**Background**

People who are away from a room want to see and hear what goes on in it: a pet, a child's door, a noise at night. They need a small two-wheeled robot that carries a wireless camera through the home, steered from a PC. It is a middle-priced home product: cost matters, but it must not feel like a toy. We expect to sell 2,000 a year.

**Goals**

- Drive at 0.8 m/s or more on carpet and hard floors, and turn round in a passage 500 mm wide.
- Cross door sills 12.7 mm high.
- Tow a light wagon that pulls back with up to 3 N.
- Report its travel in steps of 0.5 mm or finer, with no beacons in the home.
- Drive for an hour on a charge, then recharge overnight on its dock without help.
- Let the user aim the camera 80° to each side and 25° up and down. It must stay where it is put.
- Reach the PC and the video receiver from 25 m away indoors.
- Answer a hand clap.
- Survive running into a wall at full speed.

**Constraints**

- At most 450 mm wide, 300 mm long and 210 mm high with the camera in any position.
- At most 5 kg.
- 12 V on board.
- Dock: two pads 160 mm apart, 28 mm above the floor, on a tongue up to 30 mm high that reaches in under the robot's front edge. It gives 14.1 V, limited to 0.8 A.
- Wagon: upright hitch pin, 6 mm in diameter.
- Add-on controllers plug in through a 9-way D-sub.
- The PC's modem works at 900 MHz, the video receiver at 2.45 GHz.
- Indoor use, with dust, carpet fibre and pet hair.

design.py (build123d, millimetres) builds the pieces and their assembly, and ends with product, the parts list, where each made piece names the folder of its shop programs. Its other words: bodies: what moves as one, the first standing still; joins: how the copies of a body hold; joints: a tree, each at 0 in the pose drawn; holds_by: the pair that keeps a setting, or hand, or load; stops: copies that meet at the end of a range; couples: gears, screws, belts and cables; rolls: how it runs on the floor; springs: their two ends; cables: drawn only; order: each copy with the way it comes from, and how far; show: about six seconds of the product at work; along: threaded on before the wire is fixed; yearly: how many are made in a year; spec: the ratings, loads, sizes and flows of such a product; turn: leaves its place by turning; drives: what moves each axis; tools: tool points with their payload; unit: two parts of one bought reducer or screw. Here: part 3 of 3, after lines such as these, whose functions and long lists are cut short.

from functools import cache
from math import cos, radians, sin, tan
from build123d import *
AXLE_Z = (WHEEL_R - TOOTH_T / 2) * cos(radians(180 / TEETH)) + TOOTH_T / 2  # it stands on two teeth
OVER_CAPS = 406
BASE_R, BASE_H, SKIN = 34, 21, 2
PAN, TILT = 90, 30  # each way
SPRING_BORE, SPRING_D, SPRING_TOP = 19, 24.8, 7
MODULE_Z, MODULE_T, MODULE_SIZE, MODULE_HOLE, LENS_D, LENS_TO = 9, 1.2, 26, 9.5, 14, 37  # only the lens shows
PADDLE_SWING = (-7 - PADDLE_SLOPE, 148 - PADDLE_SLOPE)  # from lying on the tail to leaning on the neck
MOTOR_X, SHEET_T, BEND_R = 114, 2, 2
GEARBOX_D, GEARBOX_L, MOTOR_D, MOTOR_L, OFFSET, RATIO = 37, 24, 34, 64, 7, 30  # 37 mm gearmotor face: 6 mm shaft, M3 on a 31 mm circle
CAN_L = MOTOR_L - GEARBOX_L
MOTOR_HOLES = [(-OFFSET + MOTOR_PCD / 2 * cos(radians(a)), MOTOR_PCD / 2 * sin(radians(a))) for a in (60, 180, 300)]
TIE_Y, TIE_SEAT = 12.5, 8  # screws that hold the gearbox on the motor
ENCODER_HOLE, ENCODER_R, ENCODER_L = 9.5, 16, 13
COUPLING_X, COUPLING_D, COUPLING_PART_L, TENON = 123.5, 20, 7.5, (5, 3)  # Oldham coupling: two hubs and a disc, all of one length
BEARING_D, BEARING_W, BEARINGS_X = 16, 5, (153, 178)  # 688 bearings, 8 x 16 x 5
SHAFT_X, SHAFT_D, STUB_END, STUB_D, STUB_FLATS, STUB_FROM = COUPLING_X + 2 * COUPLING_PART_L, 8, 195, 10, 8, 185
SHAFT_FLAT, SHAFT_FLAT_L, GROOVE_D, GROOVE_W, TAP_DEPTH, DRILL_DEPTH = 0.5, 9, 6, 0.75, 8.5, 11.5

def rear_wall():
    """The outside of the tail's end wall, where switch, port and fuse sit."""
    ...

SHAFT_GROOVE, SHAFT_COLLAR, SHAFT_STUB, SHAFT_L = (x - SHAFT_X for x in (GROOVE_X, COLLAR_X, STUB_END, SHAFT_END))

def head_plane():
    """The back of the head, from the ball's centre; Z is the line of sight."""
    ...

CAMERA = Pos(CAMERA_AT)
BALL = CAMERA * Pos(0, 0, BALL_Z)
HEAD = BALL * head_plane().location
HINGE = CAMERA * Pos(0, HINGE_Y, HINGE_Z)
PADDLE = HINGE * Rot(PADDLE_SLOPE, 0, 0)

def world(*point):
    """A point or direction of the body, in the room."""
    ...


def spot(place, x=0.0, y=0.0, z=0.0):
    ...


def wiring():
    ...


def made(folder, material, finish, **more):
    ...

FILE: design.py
def bought(name, finish, material, grams, **more):
    return {"bought": name, "finish": finish, "material": material, "grams": grams, **more}


def thread(d, pitch, start, end, male=False):
    return {"male": male, "d": d, "pitch": pitch, "from": list(start), "to": list(end)}


def copies(name, *numbers):
    return [f"{name}-{n}" for n in numbers]


def put(names, way, travel):
    return {"put": [names] if isinstance(names, str) else names, "from": world(way), "travel": travel}


def guide(name, *moves):
    return {"put": [name], "path": [world(move) for move in moves]}


def drive_steps(n):
    """Gearmotor with encoder, and bearing block with shaft, built aside; n is 1 on the near side."""
    s = 1 if n == 1 else -1
    out, inward, pair = (s, 0, 0), (-s, 0, 0), (2 * n - 1, 2 * n)
    return [
        {"group": f"motor {n}", "steps": [
            {"put": [f"Motor-{n}", f"Motor rotor-{n}"]},
            # the pinion is pressed on before its gearbox goes over it
            put([f"Gearbox-{n}", f"Gearbox output-{n}", f"Gearbox pinion-{n}"], out, 12), put(copies("Gearbox screw", *pair), out, 35),
            put(f"Encoder base-{n}", inward, 15), put(copies("Encoder screw", *pair), inward, 15),
            put(f"Encoder disc-{n}", inward, 12), put(f"Encoder cover-{n}", inward, 15)]},
        # both bearings are pressed by their inner rings, with the shaft's end on the anvil; no force passes the balls
        {"group": f"shaft {n}", "steps": [
            {"put": [f"Wheel shaft-{n}"]}, put([f"Bearing outer ring-{pair[1]}", f"Bearing inner ring-{pair[1]}"], inward, 50), put(f"Bearing spacer-{n}", inward, 45)]},
        {"group": f"axle {n}", "steps": [
            {"put": [f"Bearing block-{n}"]}, put(f"@shaft {n}", out, 50),
            put([f"Bearing outer ring-{pair[0]}", f"Bearing inner ring-{pair[0]}"], inward, 50),
            put(f"Retaining ring-{n}", (0, -s, 0), 25), put(f"Felt washer-{n}", out, 15)]},
    ]


def mount_steps(n):
    s = 1 if n == 1 else -1
    out, key = (s, 0, 0), (0, -s, 0)
    return [
        guide(f"@motor {n}", (-s * 22, 0, 0), (0, -60, 0)),
        put(copies("Motor screw", 3 * n - 2, 3 * n - 1, 3 * n), out, 25), put([f"Coupling-{n}", f"Coupling disc-{n}", f"Coupling hub-{n}"], out, 25), put(f"Motor set screw-{n}", key, 30),
        put(f"@axle {n}", out, 40), put(copies("Block screw", 2 * n - 1, 2 * n), out, 80), put(f"Shaft set screw-{n}", key, 30),
    ]


def wheel_steps(n):
    out = (1 if n == 1 else -1, 0, 0)
    return [put(f"Wheel-{n}", out, 25), put(f"Wheel washer-{n}", out, 10), put(f"Wheel screw-{n}", out, 15), put(f"Hub cap-{n}", out, 25)]


ORANGE, BLACK, DARK = "#f7a200 plastic", "#1e1c1e plastic", "#3b3a41 plastic"
MOTOR, GEARBOX = "brushed DC motor 12 V 12 W 4000 rpm with rear shaft, suppressed by two chokes and 4.7 nF from each brush to the can", "gearbox, reducer 30:1, 37 mm"
COUPLING = "Oldham coupling 20 x 22.5, bores 6 and 8, 1.6 N m, takes 1 mm and 2 degrees"
SET_THREAD = [thread(4, 0.7, (0, COUPLING_D / 2, COUPLING_PART_L / 2), (0, SHAFT_D / 2, COUPLING_PART_L / 2))]
ABOVE, BELOW, AXLE = (0, 0, 1), (0, 0, -1), world(1, 0, 0)
SIGHT, FACE, OUTSIDE = head_plane().z_dir, Plane(PADDLE).z_dir, rear_wall().z_dir
TOP_SPEED = 790  # degrees a second: 0.91 m/s
PLUGS = [(kind, n) for kind, count in (("Battery", 1), ("Power", 3), ("Encoder", 2), ("Signal", 2)) for n in range(1, count + 1)]

product = {
    "name": "Two-wheeled home camera robot",
    "yearly": 2000,
    "pieces": {
        "Shell": made("shell", "ABS", ORANGE),
        "Chassis": made("chassis", "ABS", ORANGE),
        "Bumper": made("bumper", "PP", "#776c72 plastic"),
        "Skid": made("skid", "acetal (POM)", BLACK),
        "Wheel": made("wheel", "PA6", "#c0b4bc plastic"),
        "Hub cap": made("hub_cap", "ABS", "#2c2830 plastic"),
        "Axle bracket": made("axle_bracket", "steel DC01", "zinc steel"),
        "Bearing block": made("bearing_block", "PBT-GF30", BLACK),
        "Wheel shaft": made("wheel_shaft", "steel C45", "blackened steel", threads=[thread(4, 0.7, (0, 0, SHAFT_L), (0, 0, SHAFT_L - TAP_DEPTH))]),
        "Felt washer": made("felt_washer", "felt", "grey felt"),
        "Battery strap": made("battery_strap", "galvanised steel DX51D", "zinc steel"),
        "Battery pad": made("battery_pad", "foam", "black foam"),
        "Charge contact": made("charge_contact", "phosphor bronze", "nickel"),
        "Main board": made("main_board", "FR4", "green"),
        "Camera base": made("camera_base", "ABS", "#2b2826 plastic"),
        "Base floor": made("base_floor", "aluminium 5052-H32", "aluminium"),
        "Swivel left": made("swivel_left", "acetal (POM)", "#141214 plastic"),
        "Swivel right": made("swivel_right", "acetal (POM)", "#141214 plastic"),
        "Swivel cup": made("swivel_cup", "PA6", BLACK),
        "Head back": made("head_back", "ABS", DARK),
        "Head front": made("head_front", "ABS", DARK),
        "Lens sleeve": made("lens_sleeve", "PC", "clear"),
        "Paddle": made("paddle", "ABS", "#35333f plastic"),
        "Paddle lid": made("paddle_lid", "ABS", "#35333f plastic"),
        "Antenna patch": made("antenna_patch", "brass C260", "brass"),
        "Antenna spacer": made("antenna_spacer", "ABS", BLACK),
        "Antenna ground": made("antenna_ground", "brass C260", "brass"),
        "Motor": bought(MOTOR, "zinc steel", "steel", 115, threads=[thread(3, 0.5, (0, y, 0), (0, y, -5.5)) for y in (TIE_Y, -TIE_Y)]
                        + [thread(2, 0.4, (x, 0, -CAN_L), (x, 0, 4 - CAN_L)) for x in (ENCODER_HOLE, -ENCODER_HOLE)]),
        "Motor rotor": bought(MOTOR, "copper", "steel", 60),
        "Gearbox": bought(GEARBOX, "zinc steel", "steel", 95, threads=[thread(3, 0.5, (*at, 0), (*at, -5.5)) for at in MOTOR_HOLES]),
        "Gearbox output": bought(GEARBOX, "steel", "steel", 17),
        "Gearbox pinion": bought(GEARBOX, "brass", "brass", 1.5),
        "Encoder base": bought("optical encoder board on its carrier, 5 V, two channels", "green plastic", "PBT-GF30", 4),
        "Encoder disc": bought("code disc, 12 lines, for a 3 mm shaft", BLACK, "PC", 1),
        "Encoder cover": bought("snap-on encoder dust cover", BLACK, "PA6", 3),
        "Bearing outer ring": {"bought": "BEARING 688"},
        "Bearing inner ring": {"bought": "BEARING 688"},
        "Bearing spacer": bought("inner-ring spacer 8.1 x 10.5 x 20", "steel", "steel", 5.5),
        **{name: bought(COUPLING, "aluminium", "aluminium", 6, threads=SET_THREAD) for name in ("Coupling", "Coupling hub")},
        "Coupling disc": bought(COUPLING, BLACK, "acetal (POM)", 2.2),
        "Retaining ring": {"bought": "DIN6799 6"},
        "Head clip": bought("bowed E-clip for a 6 mm groove, takes up 0.3 end play", "blackened steel", "spring steel", 0.3, flexible=True),
        "Battery": bought("sealed lead-acid battery 12 V 3.2 Ah", "#26282b plastic", "ABS", 1350),
        "Main switch": bought("snap-in rocker switch 10 A, 19 x 13 cut-out", BLACK, "PA6", 5),
        "Fuse holder": bought("panel fuse holder with 5 x 20 fuse 5 A slow", BLACK, "PBT-GF30", 8, threads=[thread(12, 1, (0, 0, 0), (0, 0, -11), male=True)]),
        "Fuse holder nut": bought("panel nut M12 x 1", BLACK, "PA6", 1, threads=[thread(12, 1, (0, 0, 0), (0, 0, 3))]),
        "Expansion port": bought("D-sub 9 socket with solder cups", "zinc steel", "steel", 7),
        "Jack post": bought("D-sub jack post M3 x 8, 4.8 mm hexagon", "nickel", "brass", 1, threads=[thread(3, 0.5, (0, 0, 0), (0, 0, -8), male=True)]),
        **{name: bought("insulated blade receptacle 4.8 x 0.8, 10 A", "red plastic", "PVC", 0.8) for name in ("Battery receptacle", "Switch receptacle")},
        "Contact receptacle": bought("insulated blade receptacle 4.8 x 0.5, 10 A", "red plastic", "PVC", 0.8),
        "Radio": bought("radio modem module 900 MHz 5 V 0.3 W", "nickel", "FR4", 18),
        "Battery socket": bought("JST VH header, 3 way, 10 A", "white plastic", "PA6", 1.1),
        "Battery plug": bought("JST VH plug, 3 way, 10 A", "white plastic", "PA6", 1),
        "Power socket": bought("JST VH header, 2 way, 10 A", "white plastic", "PA6", 0.8),
        "Power plug": bought("JST VH plug, 2 way, 10 A", "white plastic", "PA6", 0.7),
        "Encoder socket": bought("JST XH header, 4 way", "white plastic", "PA6", 0.5),
        "Encoder plug": bought("JST XH plug, 4 way", "white plastic", "PA6", 0.4),
        "Signal socket": bought("JST XH header, 6 way", "white plastic", "PA6", 0.7),
        "Signal plug": bought("JST XH plug, 6 way", "white plastic", "PA6", 0.6),
        "Camera socket": bought("upright DC socket 3.5 x 1.3, 2 A", BLACK, "PBT-GF30", 1.5),
        "Camera plug": bought("DC plug 3.5 x 1.3, 2 A", BLACK, "PVC", 3),
        "Lead grommet": bought("strain relief grommet", BLACK, "TPE", 0.6),
        "Camera module": bought("quarter-inch CMOS board camera 12 V 0.6 W with M12 lens", "#3a2a24 plastic", "FR4", 14),
        "Video transmitter": bought("2.4 GHz video transmitter module 12 V 1.2 W", "nickel", "steel", 9),
        "Head plug": bought("JST SH plug, 3 way, 1 A", "white plastic", "PA6", 0.1),
        "Coax plug": bought("U.FL plug for 1.1 mm coax", "brass", "brass", 0.1),
        "Microphone": bought("electret microphone capsule 6 mm", "aluminium", "aluminium", 0.4),
        "Wave spring": bought("multi-turn wave spring 19 x 24.8, free length 9, 30 N at 5", "steel", "stainless spring steel 301", 1.5),
        **{name: {"bought": "TAPPING 2.9x9.5"} for name in ("Skid screw", "Shell screw", "Bumper screw", "Strap screw", "Contact screw", "Board screw", "Radio screw")},
        **{name: {"bought": "ISO7380 M4x8"} for name in ("Foot screw", "Block screw", "Wheel screw")},
        "Block nut": {"bought": "CLINCH M4"},
        "Foot nut": {"bought": "STANDOFF M4x5"},
        "Foot washer": bought("large washer 4.3 x 12 x 1, ISO 7093", "zinc steel", "steel", 0.8),
        **{name: {"bought": "ISO4026 M4x5"} for name in ("Motor set screw", "Shaft set screw")},
        "Camera screw": {"bought": "TAPPING 2.9x13", "finish": "blackened steel"},
        **{name: {"bought": "TAPPING 2.2x9.5", "finish": "blackened steel"} for name in ("Head screw", "Swivel screw", "Floor screw")},
        "Motor screw": {"bought": "ISO7045 M3x6"},
        "Gearbox screw": {"bought": "ISO7045 M3x20"},
        "Encoder screw": {"bought": "ISO7045 M2x5"},
        "Port nut": {"bought": "ISO4032 M3"},
        "Hinge screw": {"bought": "ISO7045 M3x20", "finish": "blackened steel"},
        "Hinge nut": {"bought": "ISO10511 M3", "finish": "blackened steel"},
        "Hinge ring": {"bought": "ORING 3.5x1.5"},
        "Wheel washer": {"bought": "ISO7089 M4"},
    },

    "bodies": {
        "frame": ["Chassis-1"],
        **{f"{side} wheel": [f"{name}-{n}" for name in ("Wheel", "Hub cap", "Wheel washer", "Wheel screw", "Wheel shaft", "Bearing spacer", "Retaining ring", "Coupling", "Coupling disc", "Coupling hub",
                                                        "Motor set screw", "Shaft set screw", "Gearbox output")] + copies("Bearing inner ring", 2 * n - 1, 2 * n)
           for n, side in ((1, "left"), (2, "right"))},
        **{f"{side} rotor": [f"Motor rotor-{n}", f"Gearbox pinion-{n}", f"Encoder disc-{n}"] for n, side in ((1, "left"), (2, "right"))},
        "swivel cup": ["Swivel cup-1"],
        "camera head": ["Swivel left-1", "Swivel right-1", "Swivel screw-1", "Swivel screw-2", "Head back-1", "Head clip-1", "Camera module-1", "Head front-1", "Head screw-1", "Head screw-2", "Lens sleeve-1"],
        "antenna": ["Paddle-1", "Antenna patch-1", "Antenna spacer-1", "Antenna ground-1", "Paddle lid-1", "Hinge ring-1", "Hinge ring-2"],
    },
    "joins": [
        *[[nut, "Axle bracket-1", "press"] for nut in copies("Foot nut", 1, 2, 3, 4) + copies("Block nut", 1, 2, 3, 4)],
        *[[f"Bearing outer ring-{k}", f"Bearing block-{(k + 1) // 2}", "glue"] for k in (1, 2, 3, 4)],  # epoxy, cured with the shaft in place
        *[[f"Bearing inner ring-{k}", f"Wheel shaft-{(k + 1) // 2}", "press"] for k in (1, 2, 3, 4)],
        *[[f"{a}-{n}", f"{b}-{n}", how] for n in (1, 2) for a, b, how in (
            ("Gearbox pinion", "Motor rotor", "press"), ("Encoder disc", "Motor rotor", "press"), ("Encoder cover", "Encoder base", "snap"), ("Retaining ring", "Wheel shaft", "snap"),
            ("Felt washer", "Bearing block", "glue"), ("Wheel", "Wheel shaft", "press"), ("Hub cap", "Wheel", "snap"))],
        *[[f"{kind} socket-{n}", "Main board-1", "solder"] for kind, n in PLUGS + [("Camera", 1)]],
        *[[f"{kind} plug-{n}", f"{kind} socket-{n}", "press"] for kind, n in PLUGS + [("Camera", 1)]],
        *[[name, "Video transmitter-1", "press"] for name in ("Head plug-1", "Coax plug-1")],
        *[[f"{kind} receptacle-{n}", on, "press"] for n in (1, 2) for kind, on in (("Battery", "Battery-1"), ("Switch", "Main switch-1"), ("Contact", f"Charge contact-{n}"))],
        *[[f"{place} screw-{k}", f"{place} nut-{k}", "glue"] for place in ("Foot", "Block") for k in (1, 2, 3, 4)],
        *[[f"Motor screw-{k}", f"Gearbox-{(k + 2) // 3}", "glue"] for k in range(1, 7)],
        *[[f"Gearbox screw-{k}", f"Motor-{(k + 1) // 2}", "glue"] for k in (1, 2, 3, 4)],
        *[[f"{screw}-{n}", f"{into}-{n}", "glue"] for n in (1, 2) for screw, into in (("Motor set screw", "Coupling"), ("Shaft set screw", "Coupling hub"), ("Wheel screw", "Wheel shaft"))],
        ["Main switch-1", "Chassis-1", "snap"],
        *[[pad, "Battery strap-1", "glue"] for pad in copies("Battery pad", 1, 2)],
        ["Video transmitter-1", "Base floor-1", "glue"],  # heat-conducting adhesive
        ["Microphone-1", "Base floor-1", "glue"],
        ["Head clip-1", "Swivel left-1", "snap"],
        ["Lens sleeve-1", "Head front-1", "glue"],
        ["Antenna patch-1", "Paddle-1", "glue"],
        ["Antenna spacer-1", "Antenna patch-1", "glue"],
        ["Antenna ground-1", "Antenna spacer-1", "glue"],
        ["Paddle lid-1", "Paddle-1", "glue"],
    ],
    "joints": [
        *[{"name": f"{side} wheel", "type": "hinge", "on": "frame", "moves": f"{side} wheel", "at": world(s * BEARINGS_X[1], 0, AXLE_Z), "axis": AXLE} for s, side in ((1, "left"), (-1, "right"))],
        *[{"name": f"{side} rotor", "type": "hinge", "on": "frame", "moves": f"{side} rotor", "at": world(s * (MOTOR_X - 40), 0, AXLE_Z - OFFSET), "axis": AXLE} for s, side in ((1, "left"), (-1, "right"))],
        {"name": "pan", "type": "hinge", "on": "frame", "moves": "swivel cup", "at": world(spot(BALL)), "axis": [0, 0, 1], "range": [-PAN, PAN], "holds_by": ["Wave spring-1", "Swivel cup-1"]},
        {"name": "tilt", "type": "hinge", "on": "swivel cup", "moves": "camera head", "at": world(spot(BALL)), "axis": AXLE, "range": [-TILT, TILT], "holds_by": ["Swivel cup-1", "Swivel left-1"]},
        {"name": "antenna", "type": "hinge", "on": "frame", "moves": "antenna", "at": world(spot(HINGE)), "axis": AXLE, "range": list(PADDLE_SWING), "holds_by": ["Hinge ring-1", "Camera base-1"]},
    ],
    "stops": [*[{"joint": "pan", "at": at, "between": ["Swivel cup-1", "Camera base-1"]} for at in (-PAN, PAN)],
              *[{"joint": "tilt", "at": at, "between": ["Swivel left-1", "Swivel cup-1"]} for at in (-TILT, TILT)],
              *[{"joint": "antenna", "at": at, "between": ["Paddle-1", other]} for at, other in zip(PADDLE_SWING, ("Shell-1", "Swivel left-1"))]],
    "springs": [{"copy": "Wave spring-1", "from": ["frame", world(spot(CAMERA, z=SKIN))], "to": ["swivel cup", world(spot(CAMERA, z=SPRING_TOP))]}],
    "couples": [{"follows": f"{side} rotor", "drive": f"{side} wheel", "ratio": -RATIO, "between": [f"Gearbox pinion-{n}", f"Gearbox output-{n}"], "unit": True} for n, side in ((1, "left"), (2, "right"))],
    "drives": [{"joint": f"{side} wheel", "by": [f"Motor-{n}", f"Motor rotor-{n}"], "rated": 0.3, "peak": 1, "speed": TOP_SPEED} for n, side in ((1, "left"), (2, "right"))],
    "rolls": {"along": world(0, -1, 0), "wheels": [["left wheel", "Wheel-1"], ["right wheel", "Wheel-2"]]},
    "tools": [{"on": "Camera module-1", "at": world(spot(HEAD, 0, 0, LENS_TO)), "payload_kg": 0}],
    # Rails: 12 V, 4.1 A at most, from the battery through the 5 A fuse and the main switch to J1.1, and through the board's cut-off (off under 10.8 V, on from 11.9 V).
    #   The switch is the stop: it is the only way to drives, controller, radio and camera, on the dock too.
    #   14.1 V, limited to 0.8 A, from the dock through the two contacts to J2, a diode, a resettable fuse and J1.3 to the battery's side of the switch: it floats at 13.7 V, switched on or off.
    #   5 V, 0.15 A from the board's regulator. 12 V, 0.2 A, fused, switched and filtered, from J9 through the twin lead to the transmitter, and on through the neck to the camera.
    # Left and right motor: a DRV8870 bridge each, limited to 1.9 A (1 N m) by its shunt and reference, J3 and J4, 0.5 mm2 pairs; a stall is cut off after 1 s.
    #   The controller starts and stops on a ramp of 2 m/s2, under half of what lifts the skid, and shorts the motors only at rest.
    # Left and right encoder: 5 V and two channels to the controller, J5 and J6, four-core leads.
    # Radio: 5 V and serial lines, J7; wire antenna in the near hump. Expansion port: J8. Beeper and clap microphone: on the main board.
    # Camera module and patch: plugged into the transmitter. Its microphone and the twin lead are soldered to it before the floor goes on.
    # Leads are soldered to motors, fuse holder and port; the plugs at encoders, radio and camera module are drawn with those units
    "cables": wiring(),
    "order": [
        *drive_steps(1), *drive_steps(2),
        {"group": "drive", "steps": [
            {"put": ["Axle bracket-1"]}, put(copies("Foot nut", 1, 2, 3, 4), ABOVE, 95),
            put(copies("Block nut", 1, 2), (-1, 0, 0), 10), put(copies("Block nut", 3, 4), (1, 0, 0), 10), *mount_steps(1), *mount_steps(2)]},
        {"group": "board", "steps": [{"put": ["Main board-1"]}, put([f"{kind} socket-{n}" for kind, n in PLUGS + [("Camera", 1)]], ABOVE, 10)]},
        {"group": "strap", "steps": [{"put": ["Battery strap-1"]}, put(copies("Battery pad", 1, 2), BELOW, 60)]},
        # the receptacles go on while the contacts' thin blades can be held
        *[{"group": f"contact {n}", "steps": [{"put": [f"Charge contact-{n}"]}, put(f"Contact receptacle-{n}", ABOVE, 10)]} for n in (1, 2)],
        {"group": "swivel", "steps": [{"put": ["Swivel right-1"]}, put("Swivel left-1", (1, 0, 0), 10), put(copies("Swivel screw", 1, 2), (1, 0, 0), 22)]},
        {"group": "floor", "steps": [{"put": ["Base floor-1"]}, put(["Video transmitter-1", "Microphone-1"], ABOVE, 10), put(["Head plug-1", "Coax plug-1"], ABOVE, 10)]},
        {"group": "paddle", "steps": [{"put": ["Paddle-1"]}, *[put(f"Antenna {layer}-1", -FACE, 10) for layer in ("patch", "spacer", "ground")], put("Paddle lid-1", -FACE, 10),
                                      put("Hinge ring-1", (1, 0, 0), 25), put("Hinge ring-2", (-1, 0, 0), 25)]},
        {"group": "camera", "steps": [
            {"put": ["Camera base-1"]},
            {**guide("@swivel", (0, -0.7, -10), (0, 0, -14), (0, 1.6, -10), (0, 0, -40)), "turn": {"at": world(spot(BALL)), "axis": AXLE, "angle": -35}},
            put("Head back-1", SIGHT, 15), guide("Head clip-1", head_plane().y_dir * 9.5, SIGHT * 25),
            put("Camera module-1", SIGHT, 20), put("Head front-1", SIGHT, 35), put(copies("Head screw", 1, 2), -SIGHT, 18), put("Lens sleeve-1", SIGHT, 20),
            put("@paddle", Plane(PADDLE).y_dir, 20), put("Hinge nut-1", (1, 0, 0), 25), put("Hinge screw-1", (-1, 0, 0), 25),
            put("Swivel cup-1", BELOW, 15), put("Wave spring-1", BELOW, 15), put("Lead grommet-1", BELOW, 12), put("@floor", BELOW, 20), put(copies("Floor screw", 1, 2), BELOW, 15)]},
        {"group": "top", "steps": [{"put": ["Shell-1"]}, put("@camera", ABOVE, 50), put(copies("Camera screw", 1, 2), ABOVE, 40)]},
        {"put": ["Chassis-1"]},
        put("Skid-1", BELOW, 10), put("Skid screw-1", ABOVE, 90),
        *[guide(f"@contact {n}", (0, 8, 0), (0, 0, 50)) for n in (1, 2)], put(copies("Contact screw", 1, 2), ABOVE, 60),
        put("Main switch-1", OUTSIDE, 25), put("Fuse holder-1", OUTSIDE, 30), guide("Fuse holder nut-1", OUTSIDE * -25, (0, 0, 80)),
        put("Expansion port-1", OUTSIDE, 15), put(copies("Jack post", 1, 2), OUTSIDE, 15), *[guide(nut, OUTSIDE * -6, (0, 0, 80)) for nut in copies("Port nut", 1, 2)],
        *[guide(name, OUTSIDE * -8, (0, 0, 80)) for name in copies("Switch receptacle", 1, 2)],
        put("Radio-1", ABOVE, 80), put(copies("Radio screw", 1, 2), ABOVE, 80),
        put("@board", ABOVE, 80), put("@drive", ABOVE, 90), put(copies("Foot washer", 1, 2, 3, 4), BELOW, 15), put(copies("Foot screw", 1, 2, 3, 4), BELOW, 15),
        put(copies("Board screw", 1, 2, 3, 4), ABOVE, 80), put([f"{kind} plug-{n}" for kind, n in PLUGS if kind != "Signal"], ABOVE, 80),
        *[guide(name, (0, 0, 8), (0, -9, 0), (0, 0, 70)) for name in copies("Signal plug", 1, 2)],
        put("Battery-1", ABOVE, 100), put("@strap", ABOVE, 90), put(copies("Strap screw", 1, 2), ABOVE, 90),
        put("Battery receptacle-1", (1, 0, 0), 8), put("Battery receptacle-2", (-1, 0, 0), 8),
        put("@top", ABOVE, 70), put(copies("Shell screw", 1, 2, 3, 4, 5, 6), BELOW, 100),
        guide("Bumper-1", (0, 0, 8), (0, -70, 0)), put(copies("Bumper screw", 1, 2, 3, 4), BELOW, 45), put("Camera plug-1", ABOVE, 45),
        *wheel_steps(1), *wheel_steps(2),
    ],
    "show": [
        {"move": {"roll": 300}, "seconds": 1.5},
        {"move": {"pan": 70}, "seconds": 1},
        {"move": {"pan": -70, "antenna": 35}, "seconds": 1.2},
        {"move": {"pan": 0, "tilt": 20, "antenna": 0}, "seconds": 0.8},
        {"move": {"roll": 0, "tilt": 0}, "seconds": 1.5},
    ],
    "spec": {"grams": 4100, "size": [254, OVER_CAPS, None], "volts": 12},
}
